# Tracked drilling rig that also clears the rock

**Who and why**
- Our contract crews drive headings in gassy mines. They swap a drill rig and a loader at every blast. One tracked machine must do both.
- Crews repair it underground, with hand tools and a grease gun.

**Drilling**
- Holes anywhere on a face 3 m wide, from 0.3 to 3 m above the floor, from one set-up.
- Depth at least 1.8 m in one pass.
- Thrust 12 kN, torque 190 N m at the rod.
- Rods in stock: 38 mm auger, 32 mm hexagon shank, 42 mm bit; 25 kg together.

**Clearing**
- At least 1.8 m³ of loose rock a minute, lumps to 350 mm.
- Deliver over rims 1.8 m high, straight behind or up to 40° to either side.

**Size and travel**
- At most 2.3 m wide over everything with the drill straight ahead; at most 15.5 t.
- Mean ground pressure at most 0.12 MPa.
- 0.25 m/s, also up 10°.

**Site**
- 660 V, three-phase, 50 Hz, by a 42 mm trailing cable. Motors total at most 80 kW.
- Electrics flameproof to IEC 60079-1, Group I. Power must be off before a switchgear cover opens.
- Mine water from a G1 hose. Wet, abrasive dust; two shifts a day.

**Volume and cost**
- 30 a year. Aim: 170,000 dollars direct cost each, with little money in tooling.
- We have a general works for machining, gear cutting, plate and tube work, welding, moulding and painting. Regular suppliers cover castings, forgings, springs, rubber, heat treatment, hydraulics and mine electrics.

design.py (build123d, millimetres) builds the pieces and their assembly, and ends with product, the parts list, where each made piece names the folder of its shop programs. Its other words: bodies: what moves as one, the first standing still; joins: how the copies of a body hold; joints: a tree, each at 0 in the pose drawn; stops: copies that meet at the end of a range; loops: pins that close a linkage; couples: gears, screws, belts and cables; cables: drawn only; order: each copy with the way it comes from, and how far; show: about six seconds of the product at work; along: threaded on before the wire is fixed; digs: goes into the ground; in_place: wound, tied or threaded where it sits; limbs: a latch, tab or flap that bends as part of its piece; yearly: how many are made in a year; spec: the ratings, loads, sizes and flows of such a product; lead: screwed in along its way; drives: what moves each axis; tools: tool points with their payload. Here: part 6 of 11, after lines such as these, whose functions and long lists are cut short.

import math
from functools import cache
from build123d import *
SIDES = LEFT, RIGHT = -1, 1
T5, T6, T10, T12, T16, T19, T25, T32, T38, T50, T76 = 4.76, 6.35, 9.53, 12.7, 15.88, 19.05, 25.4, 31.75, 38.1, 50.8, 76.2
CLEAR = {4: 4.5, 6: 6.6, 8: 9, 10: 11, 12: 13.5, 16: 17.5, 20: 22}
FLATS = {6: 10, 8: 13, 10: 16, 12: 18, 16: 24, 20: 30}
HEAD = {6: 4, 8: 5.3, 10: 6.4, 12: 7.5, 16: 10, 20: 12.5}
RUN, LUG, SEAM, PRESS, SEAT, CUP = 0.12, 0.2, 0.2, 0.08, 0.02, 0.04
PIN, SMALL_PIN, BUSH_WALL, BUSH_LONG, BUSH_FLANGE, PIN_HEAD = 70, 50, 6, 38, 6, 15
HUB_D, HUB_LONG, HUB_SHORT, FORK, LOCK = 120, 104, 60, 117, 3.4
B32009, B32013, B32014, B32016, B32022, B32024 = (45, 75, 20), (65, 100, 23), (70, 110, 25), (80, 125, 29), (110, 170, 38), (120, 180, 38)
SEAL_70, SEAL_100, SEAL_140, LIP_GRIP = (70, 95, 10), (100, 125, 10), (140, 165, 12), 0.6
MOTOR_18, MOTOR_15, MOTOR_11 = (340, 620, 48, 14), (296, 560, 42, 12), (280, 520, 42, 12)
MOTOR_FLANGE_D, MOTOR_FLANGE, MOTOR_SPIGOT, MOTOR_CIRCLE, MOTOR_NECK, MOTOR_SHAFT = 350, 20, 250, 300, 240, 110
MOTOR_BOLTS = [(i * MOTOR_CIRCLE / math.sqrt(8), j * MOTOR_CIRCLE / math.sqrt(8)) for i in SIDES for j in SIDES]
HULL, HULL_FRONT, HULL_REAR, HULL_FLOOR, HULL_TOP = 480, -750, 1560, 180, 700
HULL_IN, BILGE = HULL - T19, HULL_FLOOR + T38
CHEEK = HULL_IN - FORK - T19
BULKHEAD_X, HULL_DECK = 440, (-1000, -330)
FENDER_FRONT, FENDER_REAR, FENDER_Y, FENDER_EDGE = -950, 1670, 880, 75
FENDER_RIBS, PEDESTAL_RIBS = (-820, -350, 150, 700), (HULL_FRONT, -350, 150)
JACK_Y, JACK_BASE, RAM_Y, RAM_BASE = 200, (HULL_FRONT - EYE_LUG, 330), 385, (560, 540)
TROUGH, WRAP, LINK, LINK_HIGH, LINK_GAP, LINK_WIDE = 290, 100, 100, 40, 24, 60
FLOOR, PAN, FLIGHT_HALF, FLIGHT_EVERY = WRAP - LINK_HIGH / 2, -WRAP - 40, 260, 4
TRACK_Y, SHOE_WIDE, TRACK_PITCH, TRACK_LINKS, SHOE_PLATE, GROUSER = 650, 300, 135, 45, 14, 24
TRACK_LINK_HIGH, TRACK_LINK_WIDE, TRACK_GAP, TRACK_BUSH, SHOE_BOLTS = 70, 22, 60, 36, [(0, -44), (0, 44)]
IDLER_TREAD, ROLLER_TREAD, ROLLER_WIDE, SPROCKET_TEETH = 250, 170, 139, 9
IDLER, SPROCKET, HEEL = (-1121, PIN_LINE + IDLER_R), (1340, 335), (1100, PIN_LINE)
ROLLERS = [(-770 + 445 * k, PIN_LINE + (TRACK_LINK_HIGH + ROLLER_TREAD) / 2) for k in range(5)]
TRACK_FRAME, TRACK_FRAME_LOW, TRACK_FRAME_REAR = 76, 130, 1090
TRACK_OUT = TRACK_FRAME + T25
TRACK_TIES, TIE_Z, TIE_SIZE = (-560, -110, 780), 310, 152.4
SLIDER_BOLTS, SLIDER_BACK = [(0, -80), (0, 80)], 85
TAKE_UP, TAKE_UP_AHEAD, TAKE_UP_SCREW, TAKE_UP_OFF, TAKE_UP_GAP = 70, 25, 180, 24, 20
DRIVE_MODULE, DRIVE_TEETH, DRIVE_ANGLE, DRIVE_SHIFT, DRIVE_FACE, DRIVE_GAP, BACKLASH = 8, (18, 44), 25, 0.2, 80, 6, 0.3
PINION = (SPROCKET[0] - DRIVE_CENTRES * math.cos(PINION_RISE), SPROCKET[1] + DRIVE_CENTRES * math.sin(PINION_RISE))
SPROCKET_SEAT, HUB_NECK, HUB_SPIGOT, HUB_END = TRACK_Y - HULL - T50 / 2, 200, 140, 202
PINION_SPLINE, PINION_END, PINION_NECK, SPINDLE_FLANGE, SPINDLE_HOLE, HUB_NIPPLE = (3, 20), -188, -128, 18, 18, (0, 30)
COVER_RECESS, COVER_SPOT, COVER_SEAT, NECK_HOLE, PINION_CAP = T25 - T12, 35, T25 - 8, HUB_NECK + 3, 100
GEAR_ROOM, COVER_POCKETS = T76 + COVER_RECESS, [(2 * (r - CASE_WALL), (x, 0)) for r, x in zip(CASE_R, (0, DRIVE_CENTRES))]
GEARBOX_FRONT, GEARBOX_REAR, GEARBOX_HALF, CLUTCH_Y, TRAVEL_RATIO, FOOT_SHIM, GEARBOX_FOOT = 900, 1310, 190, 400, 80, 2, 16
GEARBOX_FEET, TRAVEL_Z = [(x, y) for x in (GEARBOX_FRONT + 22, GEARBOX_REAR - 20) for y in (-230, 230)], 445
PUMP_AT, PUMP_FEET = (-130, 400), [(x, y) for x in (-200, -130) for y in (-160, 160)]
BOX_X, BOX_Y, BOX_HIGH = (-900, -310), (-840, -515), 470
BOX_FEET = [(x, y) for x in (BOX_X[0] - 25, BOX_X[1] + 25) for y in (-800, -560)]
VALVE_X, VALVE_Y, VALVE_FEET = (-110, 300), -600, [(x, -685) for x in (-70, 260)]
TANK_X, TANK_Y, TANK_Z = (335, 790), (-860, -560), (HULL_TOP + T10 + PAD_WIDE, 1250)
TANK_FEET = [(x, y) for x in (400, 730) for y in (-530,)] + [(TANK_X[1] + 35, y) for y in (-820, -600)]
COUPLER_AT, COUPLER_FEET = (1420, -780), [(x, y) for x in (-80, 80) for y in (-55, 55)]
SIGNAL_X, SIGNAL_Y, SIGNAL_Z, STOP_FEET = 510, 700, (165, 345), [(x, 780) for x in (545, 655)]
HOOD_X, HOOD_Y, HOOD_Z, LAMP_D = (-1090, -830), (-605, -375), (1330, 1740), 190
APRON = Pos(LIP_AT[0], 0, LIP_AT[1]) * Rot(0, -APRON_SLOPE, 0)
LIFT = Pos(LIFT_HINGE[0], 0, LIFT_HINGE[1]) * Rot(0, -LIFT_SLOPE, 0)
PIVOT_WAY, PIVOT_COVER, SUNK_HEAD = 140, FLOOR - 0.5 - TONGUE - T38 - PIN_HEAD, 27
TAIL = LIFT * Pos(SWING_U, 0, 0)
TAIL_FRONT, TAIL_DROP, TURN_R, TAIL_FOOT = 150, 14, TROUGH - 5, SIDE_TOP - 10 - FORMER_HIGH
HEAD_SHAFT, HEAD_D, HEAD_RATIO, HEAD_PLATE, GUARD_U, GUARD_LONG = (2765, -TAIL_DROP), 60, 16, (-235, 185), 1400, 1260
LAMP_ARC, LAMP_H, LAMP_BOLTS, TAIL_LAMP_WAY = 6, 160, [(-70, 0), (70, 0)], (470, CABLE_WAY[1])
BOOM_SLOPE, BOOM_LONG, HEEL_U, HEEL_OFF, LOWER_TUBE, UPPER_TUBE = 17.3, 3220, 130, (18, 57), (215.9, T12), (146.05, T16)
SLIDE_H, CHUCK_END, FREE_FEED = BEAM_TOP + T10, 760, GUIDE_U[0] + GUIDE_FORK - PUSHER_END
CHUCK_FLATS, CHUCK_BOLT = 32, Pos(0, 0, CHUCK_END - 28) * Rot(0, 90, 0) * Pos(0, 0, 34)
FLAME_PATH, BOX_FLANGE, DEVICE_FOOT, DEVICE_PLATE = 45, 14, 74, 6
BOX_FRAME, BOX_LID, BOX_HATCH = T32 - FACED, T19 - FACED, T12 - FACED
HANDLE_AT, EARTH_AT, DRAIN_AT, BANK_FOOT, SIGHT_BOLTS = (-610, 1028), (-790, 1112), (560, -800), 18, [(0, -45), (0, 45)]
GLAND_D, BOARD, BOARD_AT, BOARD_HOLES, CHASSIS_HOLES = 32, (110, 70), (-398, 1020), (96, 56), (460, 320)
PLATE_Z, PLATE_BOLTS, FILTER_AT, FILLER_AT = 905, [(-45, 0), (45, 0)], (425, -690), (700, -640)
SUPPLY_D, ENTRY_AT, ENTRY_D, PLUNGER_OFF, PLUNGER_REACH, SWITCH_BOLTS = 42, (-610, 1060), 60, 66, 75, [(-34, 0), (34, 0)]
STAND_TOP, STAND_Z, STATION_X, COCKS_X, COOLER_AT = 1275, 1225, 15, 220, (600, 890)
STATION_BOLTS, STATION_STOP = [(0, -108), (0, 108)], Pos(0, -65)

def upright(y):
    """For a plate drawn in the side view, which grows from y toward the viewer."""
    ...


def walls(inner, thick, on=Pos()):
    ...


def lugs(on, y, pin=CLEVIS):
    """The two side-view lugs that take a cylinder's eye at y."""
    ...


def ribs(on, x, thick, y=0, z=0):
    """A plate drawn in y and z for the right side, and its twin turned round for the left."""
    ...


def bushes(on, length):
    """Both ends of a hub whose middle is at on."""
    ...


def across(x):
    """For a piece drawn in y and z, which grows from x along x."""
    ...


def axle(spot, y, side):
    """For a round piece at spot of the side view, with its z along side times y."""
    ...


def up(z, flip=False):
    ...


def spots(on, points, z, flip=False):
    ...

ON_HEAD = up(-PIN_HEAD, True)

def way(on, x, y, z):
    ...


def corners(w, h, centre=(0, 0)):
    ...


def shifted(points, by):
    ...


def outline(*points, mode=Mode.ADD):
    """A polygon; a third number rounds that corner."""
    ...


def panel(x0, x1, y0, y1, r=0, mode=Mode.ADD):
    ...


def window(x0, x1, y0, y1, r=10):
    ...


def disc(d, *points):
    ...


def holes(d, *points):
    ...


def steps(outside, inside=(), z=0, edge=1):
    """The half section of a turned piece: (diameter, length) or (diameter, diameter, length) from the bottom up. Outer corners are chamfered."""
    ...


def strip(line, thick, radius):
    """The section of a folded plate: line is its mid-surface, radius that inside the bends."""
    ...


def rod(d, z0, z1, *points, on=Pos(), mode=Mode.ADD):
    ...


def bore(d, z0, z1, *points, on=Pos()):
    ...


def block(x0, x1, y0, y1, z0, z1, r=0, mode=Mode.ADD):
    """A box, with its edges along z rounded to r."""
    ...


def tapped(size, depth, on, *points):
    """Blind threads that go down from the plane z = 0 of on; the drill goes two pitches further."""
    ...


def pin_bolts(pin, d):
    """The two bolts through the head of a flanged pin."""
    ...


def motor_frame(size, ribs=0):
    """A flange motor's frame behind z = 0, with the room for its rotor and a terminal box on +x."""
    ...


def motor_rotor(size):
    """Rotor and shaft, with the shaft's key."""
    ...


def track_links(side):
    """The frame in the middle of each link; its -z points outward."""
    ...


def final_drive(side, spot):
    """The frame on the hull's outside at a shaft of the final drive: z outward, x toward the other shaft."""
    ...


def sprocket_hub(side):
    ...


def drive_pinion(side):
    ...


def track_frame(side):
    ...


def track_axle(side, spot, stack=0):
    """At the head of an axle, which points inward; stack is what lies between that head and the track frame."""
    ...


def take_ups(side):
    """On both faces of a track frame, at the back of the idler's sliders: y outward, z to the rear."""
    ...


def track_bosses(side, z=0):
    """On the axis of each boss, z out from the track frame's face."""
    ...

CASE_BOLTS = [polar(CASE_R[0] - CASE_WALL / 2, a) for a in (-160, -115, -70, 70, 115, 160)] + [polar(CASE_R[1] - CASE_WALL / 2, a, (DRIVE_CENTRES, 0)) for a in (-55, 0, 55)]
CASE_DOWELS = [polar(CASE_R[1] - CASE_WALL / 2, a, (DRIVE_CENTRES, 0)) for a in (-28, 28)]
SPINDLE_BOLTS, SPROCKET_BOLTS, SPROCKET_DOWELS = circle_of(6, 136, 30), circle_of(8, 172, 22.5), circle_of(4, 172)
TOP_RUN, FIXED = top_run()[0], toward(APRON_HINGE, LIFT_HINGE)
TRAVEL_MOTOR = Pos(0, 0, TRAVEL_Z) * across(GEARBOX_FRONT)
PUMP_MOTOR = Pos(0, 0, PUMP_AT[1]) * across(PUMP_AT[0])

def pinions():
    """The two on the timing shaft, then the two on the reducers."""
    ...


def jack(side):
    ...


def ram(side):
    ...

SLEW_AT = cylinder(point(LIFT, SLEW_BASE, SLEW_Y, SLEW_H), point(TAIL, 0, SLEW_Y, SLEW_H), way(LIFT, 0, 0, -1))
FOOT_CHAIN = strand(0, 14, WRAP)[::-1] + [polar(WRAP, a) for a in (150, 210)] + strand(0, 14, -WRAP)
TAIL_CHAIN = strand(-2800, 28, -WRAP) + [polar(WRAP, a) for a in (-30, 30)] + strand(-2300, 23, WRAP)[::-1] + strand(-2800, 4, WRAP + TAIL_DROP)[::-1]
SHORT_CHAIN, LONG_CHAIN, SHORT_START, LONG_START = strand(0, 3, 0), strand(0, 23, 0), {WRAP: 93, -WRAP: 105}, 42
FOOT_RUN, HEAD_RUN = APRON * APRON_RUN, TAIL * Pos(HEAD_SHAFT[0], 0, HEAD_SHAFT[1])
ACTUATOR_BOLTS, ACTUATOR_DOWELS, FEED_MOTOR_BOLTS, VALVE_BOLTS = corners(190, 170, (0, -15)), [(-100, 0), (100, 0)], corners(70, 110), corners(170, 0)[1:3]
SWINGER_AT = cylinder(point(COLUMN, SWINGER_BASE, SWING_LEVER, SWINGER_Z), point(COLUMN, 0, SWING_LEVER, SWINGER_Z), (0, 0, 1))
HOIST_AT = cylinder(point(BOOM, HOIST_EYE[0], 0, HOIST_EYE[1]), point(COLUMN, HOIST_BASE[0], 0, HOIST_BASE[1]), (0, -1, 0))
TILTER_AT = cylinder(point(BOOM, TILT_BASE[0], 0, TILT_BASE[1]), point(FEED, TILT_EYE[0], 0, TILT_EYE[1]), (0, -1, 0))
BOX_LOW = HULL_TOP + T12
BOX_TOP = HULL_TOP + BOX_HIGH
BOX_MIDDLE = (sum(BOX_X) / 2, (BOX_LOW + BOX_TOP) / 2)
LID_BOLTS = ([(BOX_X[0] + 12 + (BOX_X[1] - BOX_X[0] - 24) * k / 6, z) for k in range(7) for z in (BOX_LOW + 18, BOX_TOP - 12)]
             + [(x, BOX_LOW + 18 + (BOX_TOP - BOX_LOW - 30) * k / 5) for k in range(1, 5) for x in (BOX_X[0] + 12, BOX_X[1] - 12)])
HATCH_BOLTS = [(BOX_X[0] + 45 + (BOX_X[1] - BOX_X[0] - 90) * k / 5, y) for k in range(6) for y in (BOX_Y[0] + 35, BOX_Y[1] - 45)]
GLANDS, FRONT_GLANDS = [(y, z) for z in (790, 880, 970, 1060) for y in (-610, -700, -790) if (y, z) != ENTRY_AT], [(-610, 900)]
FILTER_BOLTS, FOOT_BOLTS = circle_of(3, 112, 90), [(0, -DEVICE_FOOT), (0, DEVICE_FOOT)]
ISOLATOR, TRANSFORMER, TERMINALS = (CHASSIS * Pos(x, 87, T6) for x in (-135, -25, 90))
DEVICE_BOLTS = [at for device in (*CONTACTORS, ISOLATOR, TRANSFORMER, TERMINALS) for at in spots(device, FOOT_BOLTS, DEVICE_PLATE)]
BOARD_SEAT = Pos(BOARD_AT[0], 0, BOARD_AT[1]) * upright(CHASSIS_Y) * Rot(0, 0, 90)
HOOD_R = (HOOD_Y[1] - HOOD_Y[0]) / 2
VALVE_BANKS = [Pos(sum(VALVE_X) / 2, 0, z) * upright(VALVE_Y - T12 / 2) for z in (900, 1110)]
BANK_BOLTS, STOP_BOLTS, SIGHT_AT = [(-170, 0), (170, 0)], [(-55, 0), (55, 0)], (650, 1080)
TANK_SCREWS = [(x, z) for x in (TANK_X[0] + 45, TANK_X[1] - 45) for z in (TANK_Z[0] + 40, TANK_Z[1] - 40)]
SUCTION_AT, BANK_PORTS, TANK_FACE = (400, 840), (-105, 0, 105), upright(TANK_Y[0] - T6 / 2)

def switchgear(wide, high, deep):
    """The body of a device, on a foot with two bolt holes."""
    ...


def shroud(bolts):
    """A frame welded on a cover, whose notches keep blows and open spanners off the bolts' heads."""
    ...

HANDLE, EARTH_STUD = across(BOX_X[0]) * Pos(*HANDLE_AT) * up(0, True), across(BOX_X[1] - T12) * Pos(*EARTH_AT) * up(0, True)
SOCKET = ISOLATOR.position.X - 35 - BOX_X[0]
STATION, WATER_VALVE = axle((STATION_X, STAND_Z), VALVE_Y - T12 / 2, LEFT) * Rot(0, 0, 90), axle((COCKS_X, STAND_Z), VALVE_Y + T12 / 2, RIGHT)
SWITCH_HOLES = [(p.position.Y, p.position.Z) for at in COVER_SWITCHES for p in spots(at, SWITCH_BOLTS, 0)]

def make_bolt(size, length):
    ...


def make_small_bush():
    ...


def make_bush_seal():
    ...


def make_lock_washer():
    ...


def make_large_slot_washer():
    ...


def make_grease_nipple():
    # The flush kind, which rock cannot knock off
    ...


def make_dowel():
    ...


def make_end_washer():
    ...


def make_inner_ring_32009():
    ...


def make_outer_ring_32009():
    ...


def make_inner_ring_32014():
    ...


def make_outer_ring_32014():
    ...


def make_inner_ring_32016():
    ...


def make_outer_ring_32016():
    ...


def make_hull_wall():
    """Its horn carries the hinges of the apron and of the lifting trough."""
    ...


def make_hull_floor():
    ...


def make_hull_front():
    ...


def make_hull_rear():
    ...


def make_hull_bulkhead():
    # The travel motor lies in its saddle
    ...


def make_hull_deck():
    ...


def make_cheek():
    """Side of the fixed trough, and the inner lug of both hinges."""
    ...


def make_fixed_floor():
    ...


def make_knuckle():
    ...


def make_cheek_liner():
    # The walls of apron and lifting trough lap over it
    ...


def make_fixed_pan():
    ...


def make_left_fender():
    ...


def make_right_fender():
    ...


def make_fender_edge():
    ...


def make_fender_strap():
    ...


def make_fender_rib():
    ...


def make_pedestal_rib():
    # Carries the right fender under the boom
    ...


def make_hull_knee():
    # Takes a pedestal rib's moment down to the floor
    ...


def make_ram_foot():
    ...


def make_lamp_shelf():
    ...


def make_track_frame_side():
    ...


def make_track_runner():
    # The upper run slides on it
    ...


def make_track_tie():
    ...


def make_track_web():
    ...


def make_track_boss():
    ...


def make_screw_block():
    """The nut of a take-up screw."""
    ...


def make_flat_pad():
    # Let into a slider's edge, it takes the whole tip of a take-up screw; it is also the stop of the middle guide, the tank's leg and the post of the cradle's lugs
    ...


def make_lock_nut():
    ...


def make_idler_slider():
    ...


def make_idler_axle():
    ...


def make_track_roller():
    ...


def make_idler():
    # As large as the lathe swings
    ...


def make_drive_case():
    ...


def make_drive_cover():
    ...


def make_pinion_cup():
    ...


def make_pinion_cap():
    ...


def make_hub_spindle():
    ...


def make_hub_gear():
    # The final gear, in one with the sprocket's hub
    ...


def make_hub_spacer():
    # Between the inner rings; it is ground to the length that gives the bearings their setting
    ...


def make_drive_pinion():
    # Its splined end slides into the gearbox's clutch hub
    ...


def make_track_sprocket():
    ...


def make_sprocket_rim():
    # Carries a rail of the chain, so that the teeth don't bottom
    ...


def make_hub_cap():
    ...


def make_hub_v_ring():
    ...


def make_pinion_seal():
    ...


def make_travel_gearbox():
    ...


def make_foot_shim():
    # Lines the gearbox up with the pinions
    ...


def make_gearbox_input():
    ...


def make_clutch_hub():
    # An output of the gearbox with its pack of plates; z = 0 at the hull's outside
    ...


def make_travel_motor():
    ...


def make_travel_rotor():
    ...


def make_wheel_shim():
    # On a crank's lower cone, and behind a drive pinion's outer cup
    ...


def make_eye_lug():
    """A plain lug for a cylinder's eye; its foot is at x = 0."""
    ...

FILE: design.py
@cache
def make_drill_spindle():
    """With its gear, thrust collar and the chuck: a hexagon drives the rod's shank, and a sunk cross screw pulls it back."""
    with BuildPart() as part:
        with BuildSketch(Plane.XZ):
            steps([(177, 60), (70, 200.5), (98, 39), (70, 92.5), (124, 60), (104, 100), (104, 74, 20), (74, 48)], z=140, edge=3)
        revolve(axis=Axis.Z)
        with BuildSketch(Plane.XY.offset(CHUCK_END)):
            RegularPolygon(CHUCK_FLATS / 2 + 0.15, 6, major_radius=False, rotation=30)
        extrude(amount=-120, mode=Mode.SUBTRACT)
        bore(SUNK_HEAD, 0, 10, on=CHUCK_BOLT)
        with Locations(CHUCK_BOLT * up(0, True)):
            Cone(SUNK_HEAD / 2, 0, SUNK_HEAD / 2, align=(Align.CENTER, Align.CENTER, Align.MIN), mode=Mode.SUBTRACT)
        bore(CLEAR[12], -34, 0, on=CHUCK_BOLT)
        bore(12, -75, -34, on=CHUCK_BOLT)
    return part.part


# Flameproof box


@cache
def make_box_floor():
    with BuildPart() as part:
        with BuildSketch():
            panel(BOX_X[0] - 45, BOX_X[1] + 45, BOX_Y[0] - BOX_FRAME + 2, BOX_Y[1], 10)
            holes(CLEAR[16], *BOX_FEET)
        extrude(amount=T12)
    return part.part


@cache
def make_box_back():
    with BuildPart() as part:
        with BuildSketch():
            panel(BOX_X[0] + T19, BOX_X[1] - T12, BOX_LOW, BOX_TOP - BOX_FRAME)
        extrude(amount=T19)
    return part.part


@cache
def make_box_front_end():
    with BuildPart() as part:
        with BuildSketch():
            panel(*BOX_Y, BOX_LOW, BOX_TOP - BOX_FRAME)
            holes(GLAND_D, *FRONT_GLANDS, HANDLE_AT)
        extrude(amount=T19)
        tapped(6, 10, up(T19), *SWITCH_HOLES)
    return part.part


@cache
def make_box_rear_end():
    with BuildPart() as part:
        with BuildSketch():
            panel(*BOX_Y, BOX_LOW, BOX_TOP - BOX_FRAME)
            holes(GLAND_D, *GLANDS)
            holes(ENTRY_D + SEAM, ENTRY_AT)
        extrude(amount=T12)
    return part.part


@cache
def make_box_roof():
    with BuildPart() as part:
        with BuildSketch():
            panel(*BOX_X, *BOX_Y)
            window(BOX_X[0] + 75, BOX_X[1] - 75, BOX_Y[0] + 65, BOX_Y[1] - 75, 20)
        extrude(amount=BOX_FRAME)
        tapped(12, 20.5, up(BOX_FRAME), *HATCH_BOLTS)
    return part.part


@cache
def make_box_flange():
    with BuildPart() as part:
        with BuildSketch():
            panel(BOX_X[0] - BOX_FLANGE, BOX_X[1] + BOX_FLANGE, BOX_LOW, BOX_TOP + BOX_FLANGE - 4, 12)
            window(BOX_X[0] + FLAME_PATH, BOX_X[1] - FLAME_PATH, BOX_LOW + FLAME_PATH + 5, BOX_TOP - FLAME_PATH, 20)
        extrude(amount=BOX_FRAME)
        tapped(12, 20.5, up(BOX_FRAME), *LID_BOLTS)
    return part.part


@cache
def make_box_lid():
    with BuildPart() as part:
        with BuildSketch():
            panel(BOX_X[0] - BOX_FLANGE, BOX_X[1] + BOX_FLANGE, BOX_LOW + 1, BOX_TOP + BOX_FLANGE - 4, 12)
            holes(CLEAR[12], *LID_BOLTS)
        extrude(amount=BOX_LID)
        tapped(6, 12, up(BOX_LID), *shifted(PLATE_BOLTS, (BOX_MIDDLE[0], PLATE_Z)))
    return part.part


@cache
def make_lid_shroud():
    return shroud(LID_BOLTS)


@cache
def make_rating_plate():
    with BuildPart() as part:
        with BuildSketch():
            panel(-58, 58, -45, 45, 5)
            holes(CLEAR[6], *PLATE_BOLTS)
        extrude(amount=1.9)
    return part.part


@cache
def make_box_hatch():
    with BuildPart() as part:
        with BuildSketch():
            panel(BOX_X[0] + 20, BOX_X[1] - 20, BOX_Y[0] + 10, BOX_Y[1] - 20, 12)
            holes(CLEAR[12], *HATCH_BOLTS)
        extrude(amount=BOX_HATCH)
    return part.part


@cache
def make_hatch_shroud():
    return shroud(HATCH_BOLTS)


@cache
def make_hatch_handle():
    with BuildPart() as part:
        with BuildLine() as path:
            FilletPolyline((-150, 0), (-150, 75), (150, 75), (150, 0), radius=45)
        with BuildSketch(Plane((-150, 0, 0), z_dir=(0, 1, 0))):
            Circle(T16 / 2)
        sweep()
    return part.part


@cache
def make_chassis():
    # It goes in through the lid's opening
    with BuildPart() as part:
        with BuildSketch():
            RectangleRounded(490, 350, 15)
            holes(CLEAR[8], *corners(*CHASSIS_HOLES))
            holes(6, *((p.position.X - BOX_MIDDLE[0], p.position.Z - BOX_MIDDLE[1]) for p in DEVICE_BOLTS))
            holes(4, *((p.position.X - BOX_MIDDLE[0], p.position.Z - BOX_MIDDLE[1]) for p in spots(BOARD_SEAT, corners(*BOARD_HOLES), 0)))
        extrude(amount=T6)
    return part.part


@cache
def make_contactor():
    with BuildPart() as part:
        switchgear(55, 124, 95)
        block(-22, 22, -30, 30, 95, 125, 3)
        bore(7, 80, 96, *((x, y) for x in (-17, 0, 17) for y in (-48, 48)))
    return part.part


@cache
def make_isolator():
    with BuildPart() as part:
        switchgear(100, 124, 135)
        bore(10.4, 0, SOCKET + 2, on=ISOLATOR.inverse() * HANDLE * up(0, True))
        bore(9, 120, 136, *((x, y) for x in (-30, 0, 30) for y in (-50, 50)))
    return part.part

@cache
def make_isolator_handle():
    # Drawn switched on, its lever and shaft in one with the bushing
    with BuildPart() as part:
        rod(10, -SOCKET, -T19)
        rod(GLAND_D, -T19, 0)
        rod(48, 0, 30)
        block(-9, 9, -85, 0, 16, 30, 6)
    return part.part


@cache
def make_earth_stud():
    with BuildPart() as part:
        rod(24, 0, 8)
        rod(8, 8, 28)
        with BuildSketch(Plane.XY.offset(10)):
            RegularPolygon(FLATS[8] / 2, 6, major_radius=False)
        extrude(amount=13)
    return part.part


@cache
def make_transformer():
    with BuildPart() as part:
        switchgear(100, 100, 60)
        block(-32, 32, -40, 40, 60, 115, 10)
    return part.part


@cache
def make_terminal_strip():
    with BuildPart() as part:
        switchgear(110, 56, 50)
        bore(5, 40, 51, *((9 * k - 49.5, y) for k in range(12) for y in (-18, 18)))
    return part.part


@cache
def make_cover_switch():
    # Drawn with its plunger pressed in by the cover
    with BuildPart() as part:
        block(-44, 44, -15, 15, 0, 4, 5)
        block(-20, 20, -35, 35, 0, PLUNGER_OFF + 14, 4)
        rod(10, -PLUNGER_REACH, 0, (0, PLUNGER_OFF), on=upright(0))
        bore(CLEAR[6], 0, 4, *SWITCH_BOLTS)
    return part.part


@cache
def make_pilot_board():
    # Pilot relay and the seven-second warning before a start
    with BuildPart() as part:
        with BuildSketch():
            RectangleRounded(*BOARD, 3)
            holes(4.3, *corners(*BOARD_HOLES))
        extrude(amount=1.6)
    return part.part


@cache
def make_board_spacer():
    with BuildPart() as part:
        with BuildSketch():
            RegularPolygon(3.5, 6, major_radius=False)
        extrude(amount=15)
        rod(4, -6, 0)
        bore(4, 6, 15)
    return part.part


@cache
def make_board_screw():
    with BuildPart() as part:
        with BuildSketch(Plane.XZ):
            steps([(4, 8), (8, 1.4), (8, 4.9, 1.7)], z=-8, edge=0)
        revolve(axis=Axis.Z)
    return part.part


@cache
def make_gland():
    with BuildPart() as part:
        with BuildSketch():
            RegularPolygon(23, 6, major_radius=False)
        extrude(amount=16)
        rod(42, 16, 42)
        rod(GLAND_D, -15, 0)
        bore(25, -15, 42)
    return part.part


@cache
def make_control_station():
    """The pairs are for travel, arms, conveyor, pump and drill."""
    with BuildPart() as part:
        block(-25, 25, -120, 120, 0, 8, 8)
        block(-40, 40, -95, 95, 0, 55, 12)
        rod(18, 55, 62, *((x, 26 * k - 24) for x in (-17, 17) for k in range(5)))
        bore(CLEAR[8], 0, 8, *STATION_BOLTS)
    return part.part


@cache
def make_supply_coupler():
    with BuildPart() as part:
        block(-100, 100, -72, 72, 0, 12, 12)
        rod(78, -130, 130, (0, 47), on=across(0))
        rod(88, 100, 124, (0, 47), on=across(0))
        bore(56, 90, 131, (0, 47), on=across(0))
        bore(CLEAR[12], 0, 12, *COUPLER_FEET)
    return part.part


@cache
def make_lamp_hood():
    with BuildPart() as part:
        with BuildSketch():
            strip([(HOOD_Y[0] + T6 / 2, HOOD_Z[0]), (HOOD_Y[0] + T6 / 2, HOOD_Z[1]), (HOOD_Y[1] - T6 / 2, HOOD_Z[1]), (HOOD_Y[1] - T6 / 2, HOOD_Z[0])], T6, HOOD_R - 12)
        extrude(amount=HOOD_X[1] - HOOD_X[0])
    return part.part


@cache
def make_headlamp():
    with BuildPart() as part:
        block(-25, 25, -75, 75, 0, 10, 8)
        block(-25, 25, -30, 30, 0, 200)
        rod(LAMP_D, -135, 20, (0, 250), on=across(0))
        rod(120, 20, 70, (0, 250), on=across(0))
        bore(LAMP_D - 30, -135, -120, (0, 250), on=across(0))
        for offset in (-30, 30):
            rod(7, -88, 88, (-152, 250 + offset), on=upright(0))
            rod(7, -155, -130, (-82, 250 + offset), (82, 250 + offset), on=across(0))
        bore(CLEAR[10], 0, 10, (0, -55), (0, 55))
    return part.part


@cache
def make_headlamp_glass():
    with BuildPart() as part:
        with BuildSketch(Plane.XZ):
            outline((0, 0), (LAMP_D / 2 - 15, 0), (LAMP_D / 2 - 15, 10), (45, 22), (0, 26))
        revolve(axis=Axis.Z)
    return part.part


@cache
def make_bulkhead_lamp():
    with BuildPart() as part:
        block(-84, 84, -20, 20, 0, 8, 10)
        rod(110, 0, 40)
        bore(CLEAR[8], 0, 8, *LAMP_BOLTS)
    return part.part


@cache
def make_lamp_glass():
    with BuildPart() as part:
        with BuildSketch(Plane.XZ):
            outline((0, 40), (42, 40), (42, 85, 30), (0, 85))
        revolve(axis=Axis.Z)
    return part.part


@cache
def make_horn():
    with BuildPart() as part:
        block(-68, 68, -20, 20, 0, 8, 8)
        rod(80, 0, 60)
        with BuildSketch(Plane.XZ):
            outline((15, 60), (22, 60), (42, 130), (38, 130))
        revolve(axis=Axis.Z)
        bore(CLEAR[8], 0, 8, *STOP_BOLTS)
    return part.part


@cache
def make_signal_stand():
    # Carries the horn and the control station on the right
    with BuildPart() as part:
        with BuildSketch():
            strip([(830, HULL_TOP + T10 / 2), (SIGNAL_Y, HULL_TOP + T10 / 2), (SIGNAL_Y, HULL_TOP + 400)], T10, 20)
        extrude(amount=180)
        bore(CLEAR[12], HULL_TOP - 1, HULL_TOP + 20, *((y, SIGNAL_X - x) for x, y in STOP_FEET), on=Rot(-90, 0, 0))
        bore(8, SIGNAL_Y - 20, SIGNAL_Y + 20, *((HULL_TOP + z - y, 90 + x) for z, bolts in zip(SIGNAL_Z, (STATION_BOLTS, STOP_BOLTS)) for x, y in bolts), on=across(0))
    return part.part


# Hydraulics


@cache
def make_tank_shell():
    with BuildPart() as part:
        with BuildSketch():
            strip([(TANK_X[0] + T6 / 2, TANK_Y[1] - T6), (TANK_X[0] + T6 / 2, TANK_Y[0]), (TANK_X[1] - T6 / 2, TANK_Y[0]), (TANK_X[1] - T6 / 2, TANK_Y[1] - T6)], T6, 12)
        extrude(amount=TANK_Z[1] - TANK_Z[0] - 2 * T10)
        bore(CLEAR[10], -TANK_Y[0] - 10, -TANK_Y[0] + 10, *shifted(SIGHT_BOLTS, (SIGHT_AT[0], SIGHT_AT[1] - TANK_Z[0] - T10)), on=upright(0))
    return part.part


@cache
def make_tank_guard():
    """Keeps stones off the tank's face."""
    with BuildPart() as part:
        with BuildSketch():
            panel(TANK_X[0] + 20, TANK_X[1] - 20, TANK_Z[0] + 15, TANK_Z[1] - 15, 12)
            window(SIGHT_AT[0] - 26, SIGHT_AT[0] + 26, SIGHT_AT[1] - 72, SIGHT_AT[1] + 72, 20)
            holes(CLEAR[8], *TANK_SCREWS)
        extrude(amount=T5)
    return part.part


@cache
def make_tapped_pad():
    # Welded on where a bolt must not pass a wall (tank, flameproof box), and as a flat seat for the tail lamp
    with BuildPart() as part:
        with BuildSketch():
            panel(-25, 25, -25, 25, 8)
            holes(8)
        extrude(amount=T19)
    return part.part


@cache
def make_glass_pad():
    # Welded tight inside the tank
    with BuildPart() as part:
        with BuildSketch():
            panel(-20, 20, -65, 65, 10)
            holes(10, *SIGHT_BOLTS)
        extrude(amount=T12)
    return part.part


@cache
def make_tank_back():
    with BuildPart() as part:
        with BuildSketch():
            panel(*TANK_X, HULL_TOP + T10, TANK_Z[1] - T10)
            holes(34, SUCTION_AT)
            holes(72, COOLER_AT)
        extrude(amount=T6)
    return part.part


@cache
def make_tank_floor():
    with BuildPart() as part:
        with BuildSketch():
            panel(*TANK_X, TANK_Y[0] - T6 / 2, TANK_Y[1] - T6, 10)
            holes(GLAND_D, DRAIN_AT)
        extrude(amount=T10)
    return part.part


@cache
def make_tank_top():
    with BuildPart() as part:
        with BuildSketch():
            panel(*TANK_X, TANK_Y[0] - T6 / 2, TANK_Y[1], 10)
            holes(71, FILTER_AT)
            holes(8, *shifted(FILTER_BOLTS, FILTER_AT))
            holes(GLAND_D, FILLER_AT)
        extrude(amount=T10)
    return part.part


@cache
def make_tank_foot():
    with BuildPart() as part:
        with BuildSketch():
            panel(TANK_X[0], TANK_X[1] + 60, TANK_Y[0] + 15, -505, 12)
            holes(CLEAR[16], *TANK_FEET)
        extrude(amount=T10)
    return part.part


@cache
def make_return_filter():
    with BuildPart() as part:
        with BuildSketch(Plane.XZ):
            steps([(70, 200), (130, 12), (90, 23)], z=-200, edge=2)
        revolve(axis=Axis.Z)
        bore(CLEAR[8], 0, 12, *FILTER_BOLTS)
    return part.part


@cache
def make_oil_cooler():
    # Its finned tubes lie in the tank; all the water for drill and sprays runs through them
    with BuildPart() as part:
        with BuildSketch(Plane.XZ):
            steps([(70, 280 - T12), (140, T12), (130, 12), (84, 28)], z=-280, edge=2)
        revolve(axis=Axis.Z)
        with BuildSketch(Plane.XY.offset(12)):
            with Locations(*FILTER_BOLTS):
                RegularPolygon(FLATS[8] / 2, 6, major_radius=False)
        extrude(amount=HEAD[8])
    return part.part


@cache
def make_filler_cap():
    with BuildPart() as part:
        with BuildSketch(Plane.XZ):
            steps([(GLAND_D, 16), (64, 26)], z=-16)
        revolve(axis=Axis.Z)
    return part.part


@cache
def make_drain_plug():
    with BuildPart() as part:
        with BuildSketch():
            RegularPolygon(12, 6, major_radius=False)
        extrude(amount=16)
        rod(42, 0, 5)
        rod(GLAND_D, -T10, 0)
    return part.part


@cache
def make_hose_union():
    """Shuts off the tank, or the flushing water."""
    with BuildPart() as part:
        with BuildSketch(Plane.XZ):
            steps([(33.8, 10), (48, 30)], [(26, 40)], z=-10)
        revolve(axis=Axis.Z)
        block(-6, 6, 20, 34, 12, 24)
        block(-70, 8, 30, 34, 10, 26)
    return part.part


@cache
def make_spray_nozzle():
    # Screwed in from behind, so that its mouth lies in the wall
    with BuildPart() as part:
        with BuildSketch():
            RegularPolygon(11, 6, major_radius=False)
        extrude(amount=10)
        rod(14, 10, 26)
        rod(16, -12, 0)
        bore(3, -12, -2)
    return part.part


@cache
def make_level_glass():
    with BuildPart() as part:
        block(-20, 20, -65, 65, 0, 16, 18)
        bore(CLEAR[10], 0, 16, *SIGHT_BOLTS)
    return part.part


@cache
def make_banjo_bolt():
    with BuildPart() as part:
        add(make_bolt(10, 35))
        bore(4, -35, -6)
        bore(3, -6, 6, on=up(-8) * Rot(90, 0, 0))
    return part.part


@cache
def make_valve_stand():
    with BuildPart() as part:
        with BuildSketch():
            strip([(VALVE_Y - 120, HULL_TOP + T12 / 2), (VALVE_Y, HULL_TOP + T12 / 2), (VALVE_Y, STAND_TOP)], T12, 28)
        extrude(amount=VALVE_X[1] - VALVE_X[0])
        bore(CLEAR[16], HULL_TOP - 1, HULL_TOP + 20, *((y, VALVE_X[0] - x) for x, y in VALVE_FEET), on=Rot(-90, 0, 0))
        bore(12, VALVE_Y - 10, VALVE_Y + 10, *((p.position.Z, p.position.X - VALVE_X[0]) for bank in VALVE_BANKS for p in spots(bank, BANK_BOLTS, 0)), on=across(0))
        bore(8, VALVE_Y - 10, VALVE_Y + 10, *((STAND_Z, p.position.X - VALVE_X[0]) for p in spots(STATION, STATION_BOLTS, 0) + spots(WATER_VALVE, STOP_BOLTS, 0)), on=across(0))
        with BuildSketch(Plane.YZ.offset(VALVE_Y - 10)):
            for bank in VALVE_BANKS:
                z, middle = bank.position.Z, bank.position.X - VALVE_X[0]
                panel(z - 142, z - 100, middle - 155, middle + 155, 15)
                disc(60, *((z, middle + x) for x in BANK_PORTS))
        extrude(amount=20, mode=Mode.SUBTRACT)
    return part.part


@cache
def make_valve_bank():
    """Its levers spring back to the middle."""
    with BuildPart() as part:
        block(-190, 190, -30, 30, 0, BANK_FOOT, 6)
        for k in range(7):
            x = 42 * (k - 3)
            block(x - 20, x + 20, -60, 45, 0, 110, 4)
            block(x - 22, x + 22, -50, 35, 10, 100)
            rod(26, 110, 135, (x, 20))
            rod(10, 135, 205, (x, 20))
            with Locations((x, 20, 215)):
                Sphere(15)
            rod(17, 0, 10, (x - 9, 55), (x + 9, 55), on=upright(-60))
        bore(CLEAR[12], 0, BANK_FOOT, *BANK_BOLTS)
    return part.part


@cache
def make_water_valve():
    # Its y points down; the cocks' levers stand over the valve stand
    with BuildPart() as part:
        block(-68, 68, -20, 20, 0, 8, 8)
        block(-42, 42, -35, 35, 0, 44, 6)
        for x in (-22, 22):
            rod(12, 0, 62, (x, 24), on=upright(0))
            block(x - 8, x + 8, -66, -60, -45, 32)
        bore(CLEAR[8], 0, 8, *STOP_BOLTS)
    return part.part


@cache
def make_boom_valve():
    with BuildPart() as part:
        block(-105, 105, -30, 30, 0, 14, 6)
        block(-68, 68, -55, 55, 0, 140, 25)
        bore(CLEAR[12], 0, 14, *VALVE_BOLTS)
    return part.part


@cache
def make_hose_junction():
    with BuildPart() as part:
        block(-40, 40, -35, 55, 0, 70, 10)
    return part.part


@cache
def make_hose_clamp():
    with BuildPart() as part:
        rod(UPPER_TUBE[0] + 20, -35, 35)
        block(UPPER_TUBE[0] / 2 + 5, UPPER_TUBE[0] / 2 + 70, -290, 40, -45, 45, 20)
        bore(UPPER_TUBE[0] - 2, -50, 50)
    return part.part


@cache
def make_pump_motor():
    with BuildPart() as part:
        add(motor_frame(MOTOR_11, 12))
        low = BILGE - PUMP_AT[1]
        block(-180, 180, low, low + 20, -220, -110)
        block(-60, 60, low, -110, -220, -110)
        rod(MOTOR_SPIGOT, 0, 130)
        block(-60, 60, -70, 70, 130, 260, 20)
        bore(MOTOR_11[2] + 10, 0, 120)
        bore(30, 0, MOTOR_SPIGOT, (0, -60), on=Rot(-90, 0, 0))
        bore(CLEAR[12], low, low + 20, *((y, -x) for x, y in PUMP_FEET), on=Rot(-90, 0, 0))
    return part.part


@cache
def make_pump_rotor():
    return motor_rotor(MOTOR_11)


# The product


def copies(name, first, last):
    return [f"{name}-{k}" for k in range(first, last + 1)]


def made(folder, material, finish):
    return {"folder": folder, "material": material, "finish": finish}


def bought(name, finish, kg=None, material="steel C45", **more):
    return {"bought": name, "finish": finish, "material": material, **({"grams": round(1000 * kg)} if kg else {}), **more}


def joined(kind, copy, others):
    return [[other, copy, kind] for other in others]


def joint(kind, name, on, moves, at, axis, span=None, **more):
    """A joint at the origin of the frame at, along axis of that frame."""
    return {"name": name, "type": kind, "on": on, "moves": moves, "at": list(at.position), "axis": list(way(at, *axis)), **({"range": span} if span else {}), **more}


def hinge(name, on, at, axis=(0, 0, 1), span=None, moves=None, **more):
    return joint("hinge", name, on, moves or name, at, axis, span, **more)


def cross_hinge(name, spot, y, span=None, moves=None, sense=-1):
    return hinge(name, "frame", Pos(spot[0], y, spot[1]), (0, sense, 0), span, moves)


def couple(follows, leader, between, ratio=None, **more):
    return {"follows": follows, "drive": leader, "between": between, **({"ratio": ratio} if ratio else {}), **more}


def drive(name, by, rated, peak, speed, **more):
    return {"joint": name, "by": by, "rated": rated, "peak": peak, "speed": speed, **more}


def step(names, on=None, *moves):
    """A step of the assembly; its moves lead from the place outward, along the axes of on."""
    return {"put": names, **({"path": [list(way(on, *move)) for move in moves]} if moves else {})}


def motor_steps(bolts, motor, onward):
    """A motor's bolts go in from its neck; onward gives the moves that lead away from there, for the bolt at x and y."""
    return [step([bolt], motor, (0, 0, -48), *onward(x, y)) for bolt, (x, y) in zip(bolts, MOTOR_BOLTS)]


def pinion_set(n):
    """What sets and holds bevel pinion n."""
    return [f"Pinion key-{2 * n - 1}", f"Pinion key-{2 * n}", f"Shim pack-{n}", f"Shim pack-{n + 4}", f"Nose washer-{n}", f"Bolt M12x30-{n + 24}"]


def nose_steps(n, ring):
    """From the crank's side, before the crank is in: front shims, nose bearing, washer and bolt of bevel pinion n."""
    on = pinions()[n - 1]
    rows = [[f"Shim pack-{n + 4}"], [f"Inner ring NA4910-{ring}", f"Outer ring NA4910-{ring}"], [f"Nose washer-{n}"], [f"Bolt M12x30-{n + 24}"]]
    return [step(row, APRON, way(APRON.inverse() * on, 0, 0, -45), (0, 0, -300)) for row in rows]


def brace_welds(n):
    """The brackets and bars on tail wall n."""
    boards, bars = [f"Brace shelf-{n + k}" for k in (0, 2)], [f"Brace bar-{n + k}" for k in (0, 2, 4)]
    return [*joined("weld", f"Tail wall-{n}", [*boards, *bars, f"Tail skid-{n}"]), *joined("weld", f"Tail rib-{n}", [*boards, bars[1], f"Tail rail-{n}", f"Brace cheek-{n}"]),
            *joined("weld", f"Former-{n + 2}", boards), *joined("weld", f"Brace cheek-{n}", [*boards, f"Brace boss-{n}"]), *joined("weld", bars[0], [boards[1], f"Tail rail-{n}"])]


def brace_steps(side, n):
    rows = [[f"Brace shelf-{n + k}" for k in (0, 2)], [f"Brace cheek-{n}", f"Tail skid-{n}", *(f"Brace bar-{n + k}" for k in (0, 2, 4))], [f"Brace boss-{n}"]]
    return [step(row, WORLD, (0, side * 200, 0)) for row in rows]


def sleeve_back(by):
    """The coupling's sleeve is pushed back into the guard for a step."""
    return {"aside": {"Coupling sleeve-1": list(way(LIFT, -by, 0, 0))}}


def track_steps(side, chain, shoes, bolts):
    """The chain is wound on and shut with its master pin; then the shoes are bolted to it."""
    fit = [step(bolts[2 * k:2 * k + 2], link, (0, 0, -37), (0, side * 400, 0)) for k, link in enumerate(track_links(side))]
    return [{"put": [chain], "in_place": "wound"}, step(shoes, WORLD, (0, side * 400, 0)), *fit]


def bracket_steps(side, n):
    """The brackets go on once the track is shut."""
    rows = [[f"{place} track bracket-{n}" for place in ("Front", "Rear")], copies("Boss cap", 4 * n - 3, 4 * n), copies("Bolt M16x45", 8 * n + 5, 8 * n + 12)]
    return [step(row, WORLD, (0, side * 200, 0)) for row in rows]


WORLD, HANDS = Pos(), [("left", LEFT, 1), ("right", RIGHT, 2)]
CHAIN_JOINTS = [link for h, short in SHORT_START.items() for link in (
    (("apron", FOOT_RUN, (FOOT_CHAIN[0][0] + 10, 0, h)), ("frame", FIXED, (short - 10, 0, h))),
    (("frame", FIXED, (short + SHORT_CHAIN[-1][0] + 10, 0, h)), ("lift", LIFT, (LONG_START - 10, 0, h))),
    (("lift", LIFT, (LONG_START + LONG_CHAIN[-1][0] + 10, 0, h)), ("tail", TAIL, (HEAD_SHAFT[0] + TAIL_CHAIN[0][0] - 10, 0, h - TAIL_DROP * (h < 0)))))]
# Each cylinder: name, the body that carries its barrel, the body that its rod pushes, and its places
CYLINDERS = [*((f"{hand} jack", "frame", "apron", jack(side)) for hand, side, n in HANDS), *((f"{hand} ram", "frame", "lift", ram(side)) for hand, side, n in HANDS),
             ("slew", "lift", "tail", SLEW_AT), ("swinger", "frame", "column", SWINGER_AT), ("hoist", "boom", "column", HOIST_AT), ("tilter", "upper boom", "post", TILTER_AT)]
# Materials and paints
S355 = "structural steel S355"
CRMO = "alloy steel 42CrMo4"
MNCR = "case-hardening steel 16MnCr5"
C45 = "steel C45"
WEAR = "wear steel 450 HB"
CAST = "cast steel"
BRONZE = "phosphor bronze"
NBR = "rubber NBR"
FR4 = "FR4"
WHITE = "#dfe2e4 paint"
YELLOW = "#e8bc14 paint"
GREY = "#8e9092 paint"
DARK = "#2b2d2c paint"
BLACK = "black paint"

if __name__ == "__main__":
    assembly = Compound(children=[
        # Frame
        up(HULL_FLOOR) * make_hull_floor(),  # Hull floor
        *[at * make_hull_wall() for at in walls(HULL_IN, T19)],  # Hull wall
        across(HULL_FRONT) * make_hull_front(),  # Hull front
        across(BULKHEAD_X) * make_hull_bulkhead(),  # Hull bulkhead
        across(HULL_REAR - 60 - T50) * make_hull_rear(),  # Hull rear
        up(HULL_TOP - T19) * make_hull_deck(),  # Hull deck
        *[at * make_cheek() for at in walls(CHEEK, T19)],  # Cheek
        FIXED * upright(CHEEK) * make_fixed_pan(),  # Fixed pan
        FIXED * up(FLOOR - T12) * make_fixed_floor(),  # Fixed floor
        FIXED * upright(TROUGH) * Rot(0, 0, 90) * make_knuckle(),  # Knuckle
        *[at * make_cheek_liner() for at in walls(CHEEK - T19, T19)],  # Cheek liner
        *[ribs(Pos(), x, T19)[0] * make_fender_rib() for x in FENDER_RIBS],  # Fender rib
        across(FENDER_RIBS[-1]) * make_fender_rib(),  # Fender rib
        *[across(x) * make_pedestal_rib() for x in PEDESTAL_RIBS],  # Pedestal rib
        *[across(x) * make_hull_knee() for x in PEDESTAL_RIBS[1:]],  # Hull knee
        up(HULL_TOP - T25) * make_left_fender(),  # Left fender
        up(HULL_TOP - T25) * make_right_fender(),  # Right fender
        *[at * make_fender_edge() for at in walls(FENDER_Y - T10, T10)],  # Fender edge
        *[at * make_fender_strap() for at in walls(FENDER_Y, T10)],  # Fender strap
        up(HOOD_Z[0] - T12) * make_lamp_shelf(),  # Lamp shelf
        across(HOOD_X[0]) * make_lamp_hood(),  # Lamp hood
        *[at * Pos(HULL_FRONT, JACK_BASE[1]) * Rot(0, 0, 180) * make_eye_lug() for side in SIDES for at in lugs(Pos(), side * JACK_Y)],  # Eye lug
        *[at * make_ram_foot() for side in SIDES for at in lugs(Pos(), side * RAM_Y)],  # Ram foot
        *[final_drive(side, PINION) * make_pinion_cup() for side in SIDES],  # Pinion cup
        *[final_drive(side, SPROCKET) * make_drive_case() for side in SIDES],  # Drive case
        *[axle((x, TIE_Z), side * HULL, side) * make_track_tie() for side in SIDES for x in TRACK_TIES],  # Track tie
        *[track_frame(side) * TOP_RUN * up(-TRACK_LINK_HIGH / 2 - 2 - T12) * make_track_runner() for side in SIDES],  # Track runner
        *[at * make_track_frame_side() for side in SIDES for at in walls(TRACK_FRAME, T25, track_frame(side))],  # Track frame side
        *[track_frame(side) * across(x) * make_track_web() for side in SIDES for x in TRACK_TIES],  # Track web
        *[at * make_track_boss() for side in SIDES for at in track_bosses(side)],  # Track boss
        *[at * up(TAKE_UP_GAP) * make_screw_block() for side in SIDES for at in take_ups(side)],  # Screw block
        # Travel drive
        *[final_drive(side, SPROCKET) * make_hub_spindle() for side in SIDES],  # Hub spindle
        *[at * make_bolt(16, 35) for side in SIDES for at in spots(final_drive(side, SPROCKET), SPINDLE_BOLTS, -T19 - SPINDLE_FLANGE, True)],  # Bolt M16x35
        PUMP_MOTOR * make_pump_motor(),  # Pump motor
        PUMP_MOTOR * make_pump_rotor(),  # Pump rotor
        *[at * make_bolt(12, 35) for at in spots(Pos(PUMP_AT[0], 0), PUMP_FEET, BILGE + 20)],  # Bolt M12x35
        *[at * make_foot_shim() for at in spots(Pos(), GEARBOX_FEET, BILGE)],  # Foot shim
        Pos() * make_travel_gearbox(),  # Travel gearbox
        TRAVEL_MOTOR * make_gearbox_input(),  # Gearbox input
        *[drive_pinion(side) * make_clutch_hub() for side in SIDES],  # Clutch hub
        TRAVEL_MOTOR * make_travel_motor(),  # Travel motor
        TRAVEL_MOTOR * make_travel_rotor(),  # Travel rotor
        *[at * make_bolt(16, 45) for at in spots(TRAVEL_MOTOR, MOTOR_BOLTS, -MOTOR_FLANGE, True)],  # Bolt M16x45
        *[at * make_bolt(20, 40) for at in spots(Pos(), GEARBOX_FEET, BILGE + FOOT_SHIM + GEARBOX_FOOT)],  # Bolt M20x40
        *[final_drive(side, PINION) * up(-SEAL_70[2] - B32014[2] - 1) * make_pinion_seal() for side in SIDES],  # Pinion seal
        *[drive_pinion(side) * make_drive_pinion() for side in SIDES],  # Drive pinion
        *[final_drive(side, PINION) * up(GEAR_ROOM + 2 + B32009[2]) * make_wheel_shim() for side in SIDES],  # Wheel shim
        *[final_drive(side, PINION) * up(1 - B32014[2]) * make_inner_ring_32014() for side in SIDES],  # Inner ring 32014
        *[final_drive(side, PINION) * up(1 - B32014[2]) * make_outer_ring_32014() for side in SIDES],  # Outer ring 32014
        *[final_drive(side, PINION) * up(GEAR_ROOM + 2) * make_inner_ring_32009() for side in SIDES],  # Inner ring 32009
        *[final_drive(side, PINION) * up(GEAR_ROOM + 2) * make_outer_ring_32009() for side in SIDES],  # Outer ring 32009
        *[sprocket_hub(side) * make_hub_gear() for side in SIDES],  # Hub gear
        *[final_drive(side, SPROCKET) * up(z) * make_inner_ring_32016() for side in SIDES for z in (DRIVE_GAP, HUB_END - B32016[2])],  # Inner ring 32016
        *[final_drive(side, SPROCKET) * up(z) * make_outer_ring_32016() for side in SIDES for z in (DRIVE_GAP, HUB_END - B32016[2])],  # Outer ring 32016
        *[final_drive(side, SPROCKET) * up(DRIVE_GAP + B32016[2]) * make_hub_spacer() for side in SIDES],  # Hub spacer
        *[final_drive(side, SPROCKET) * up(HUB_END) * make_end_washer() for side in SIDES],  # End washer
        *[final_drive(side, SPROCKET) * up(HUB_END + T12) * make_lock_washer() for side in SIDES],  # Lock washer
        *[final_drive(side, SPROCKET) * up(HUB_END + T12) * up(LOCK) * make_bolt(20, 40) for side in SIDES],  # Bolt M20x40

        *[final_drive(side, SPROCKET) * up(T76) * make_drive_cover() for side in SIDES],  # Drive cover
        *[final_drive(side, PINION) * up(GEAR_ROOM + 32, True) * make_pinion_cap() for side in SIDES],  # Pinion cap
        *[at * make_bolt(12, 35) for side in SIDES for at in spots(final_drive(side, SPROCKET), CASE_BOLTS, T76 + COVER_SEAT)],  # Bolt M12x35
        *[at * make_dowel() for side in SIDES for at in spots(final_drive(side, SPROCKET), CASE_DOWELS, T76)],  # Dowel
        *[final_drive(side, SPROCKET) * up(T76 + T25) * make_hub_v_ring() for side in SIDES],  # Hub V-ring
        *[sprocket_hub(side) * up(SPROCKET_SEAT) * make_track_sprocket() for side in SIDES],  # Track sprocket
        *[sprocket_hub(side) * up(SPROCKET_SEAT + z) * make_sprocket_rim() for side in SIDES for z in (-T16, T50)],  # Sprocket rim
        *[at * make_dowel() for side in SIDES for at in spots(sprocket_hub(side), SPROCKET_DOWELS, SPROCKET_SEAT)],  # Dowel
        *[sprocket_hub(side) * up(SPROCKET_SEAT + T50, True) * make_hub_cap() for side in SIDES],  # Hub cap
        *[sprocket_hub(side) * up(SPROCKET_SEAT + T50, True) * Pos(*HUB_NIPPLE) * up(-44, True) * make_grease_nipple() for side in SIDES],  # Grease nipple
        *[at * make_bolt(16, 90) for side in SIDES for at in spots(sprocket_hub(side), SPROCKET_BOLTS, SPROCKET_SEAT + T50 + 12)],  # Bolt M16x90
        # Tracks
        *[axle(IDLER, side * TRACK_Y, side) * make_idler() for side in SIDES],  # Idler
        *[at * make_small_bush() for side in SIDES for at in bushes(axle(IDLER, side * TRACK_Y, side), ROLLER_WIDE)],  # Small bush
        *[at * make_bush_seal() for side in SIDES for at in bushes(axle(IDLER, side * TRACK_Y, side), ROLLER_WIDE)],  # Bush seal
        *[at * make_idler_slider() for side in SIDES for at in walls(TRACK_OUT, T19, Pos(IDLER[0], side * TRACK_Y, IDLER[1]))],  # Idler slider
        *[at * Pos(0, 2, -T12) * make_flat_pad() for side in SIDES for at in take_ups(side)],  # Flat pad
        *[at * make_large_slot_washer() for side in SIDES for s in SIDES for at in spots(axle(IDLER, side * TRACK_Y, s), SLIDER_BOLTS, TRACK_OUT + T19)],  # Large slot washer
        *[at * make_bolt(16, 45) for side in SIDES for s in SIDES for at in spots(axle(IDLER, side * TRACK_Y, s), SLIDER_BOLTS, TRACK_OUT + T19 + LOCK)],  # Bolt M16x45
        *[track_axle(side, IDLER, T19) * make_idler_axle() for side in SIDES],  # Idler axle
        *[at * make_bolt(12, 30) for side in SIDES for at in pin_bolts(track_axle(side, IDLER, T19), SMALL_PIN)],  # Bolt M12x30
        *[track_axle(side, IDLER, T19) * ON_HEAD * make_grease_nipple() for side in SIDES],  # Grease nipple
        *[take_ups(side)[face] * Pos(0, TAKE_UP_OFF, TAKE_UP_SCREW) * make_bolt(20, TAKE_UP_SCREW) for side in SIDES for face in (0, 1)],  # Bolt M20x180
        *[take_ups(side)[face] * Pos(0, TAKE_UP_OFF, TAKE_UP_GAP + T25) * make_lock_nut() for side in SIDES for face in (0, 1)],  # Lock nut
        *[axle(spot, side * TRACK_Y, side) * make_track_roller() for side in SIDES for spot in ROLLERS],  # Track roller
        *[at * make_small_bush() for side in SIDES for spot in ROLLERS for at in bushes(axle(spot, side * TRACK_Y, side), ROLLER_WIDE)],  # Small bush
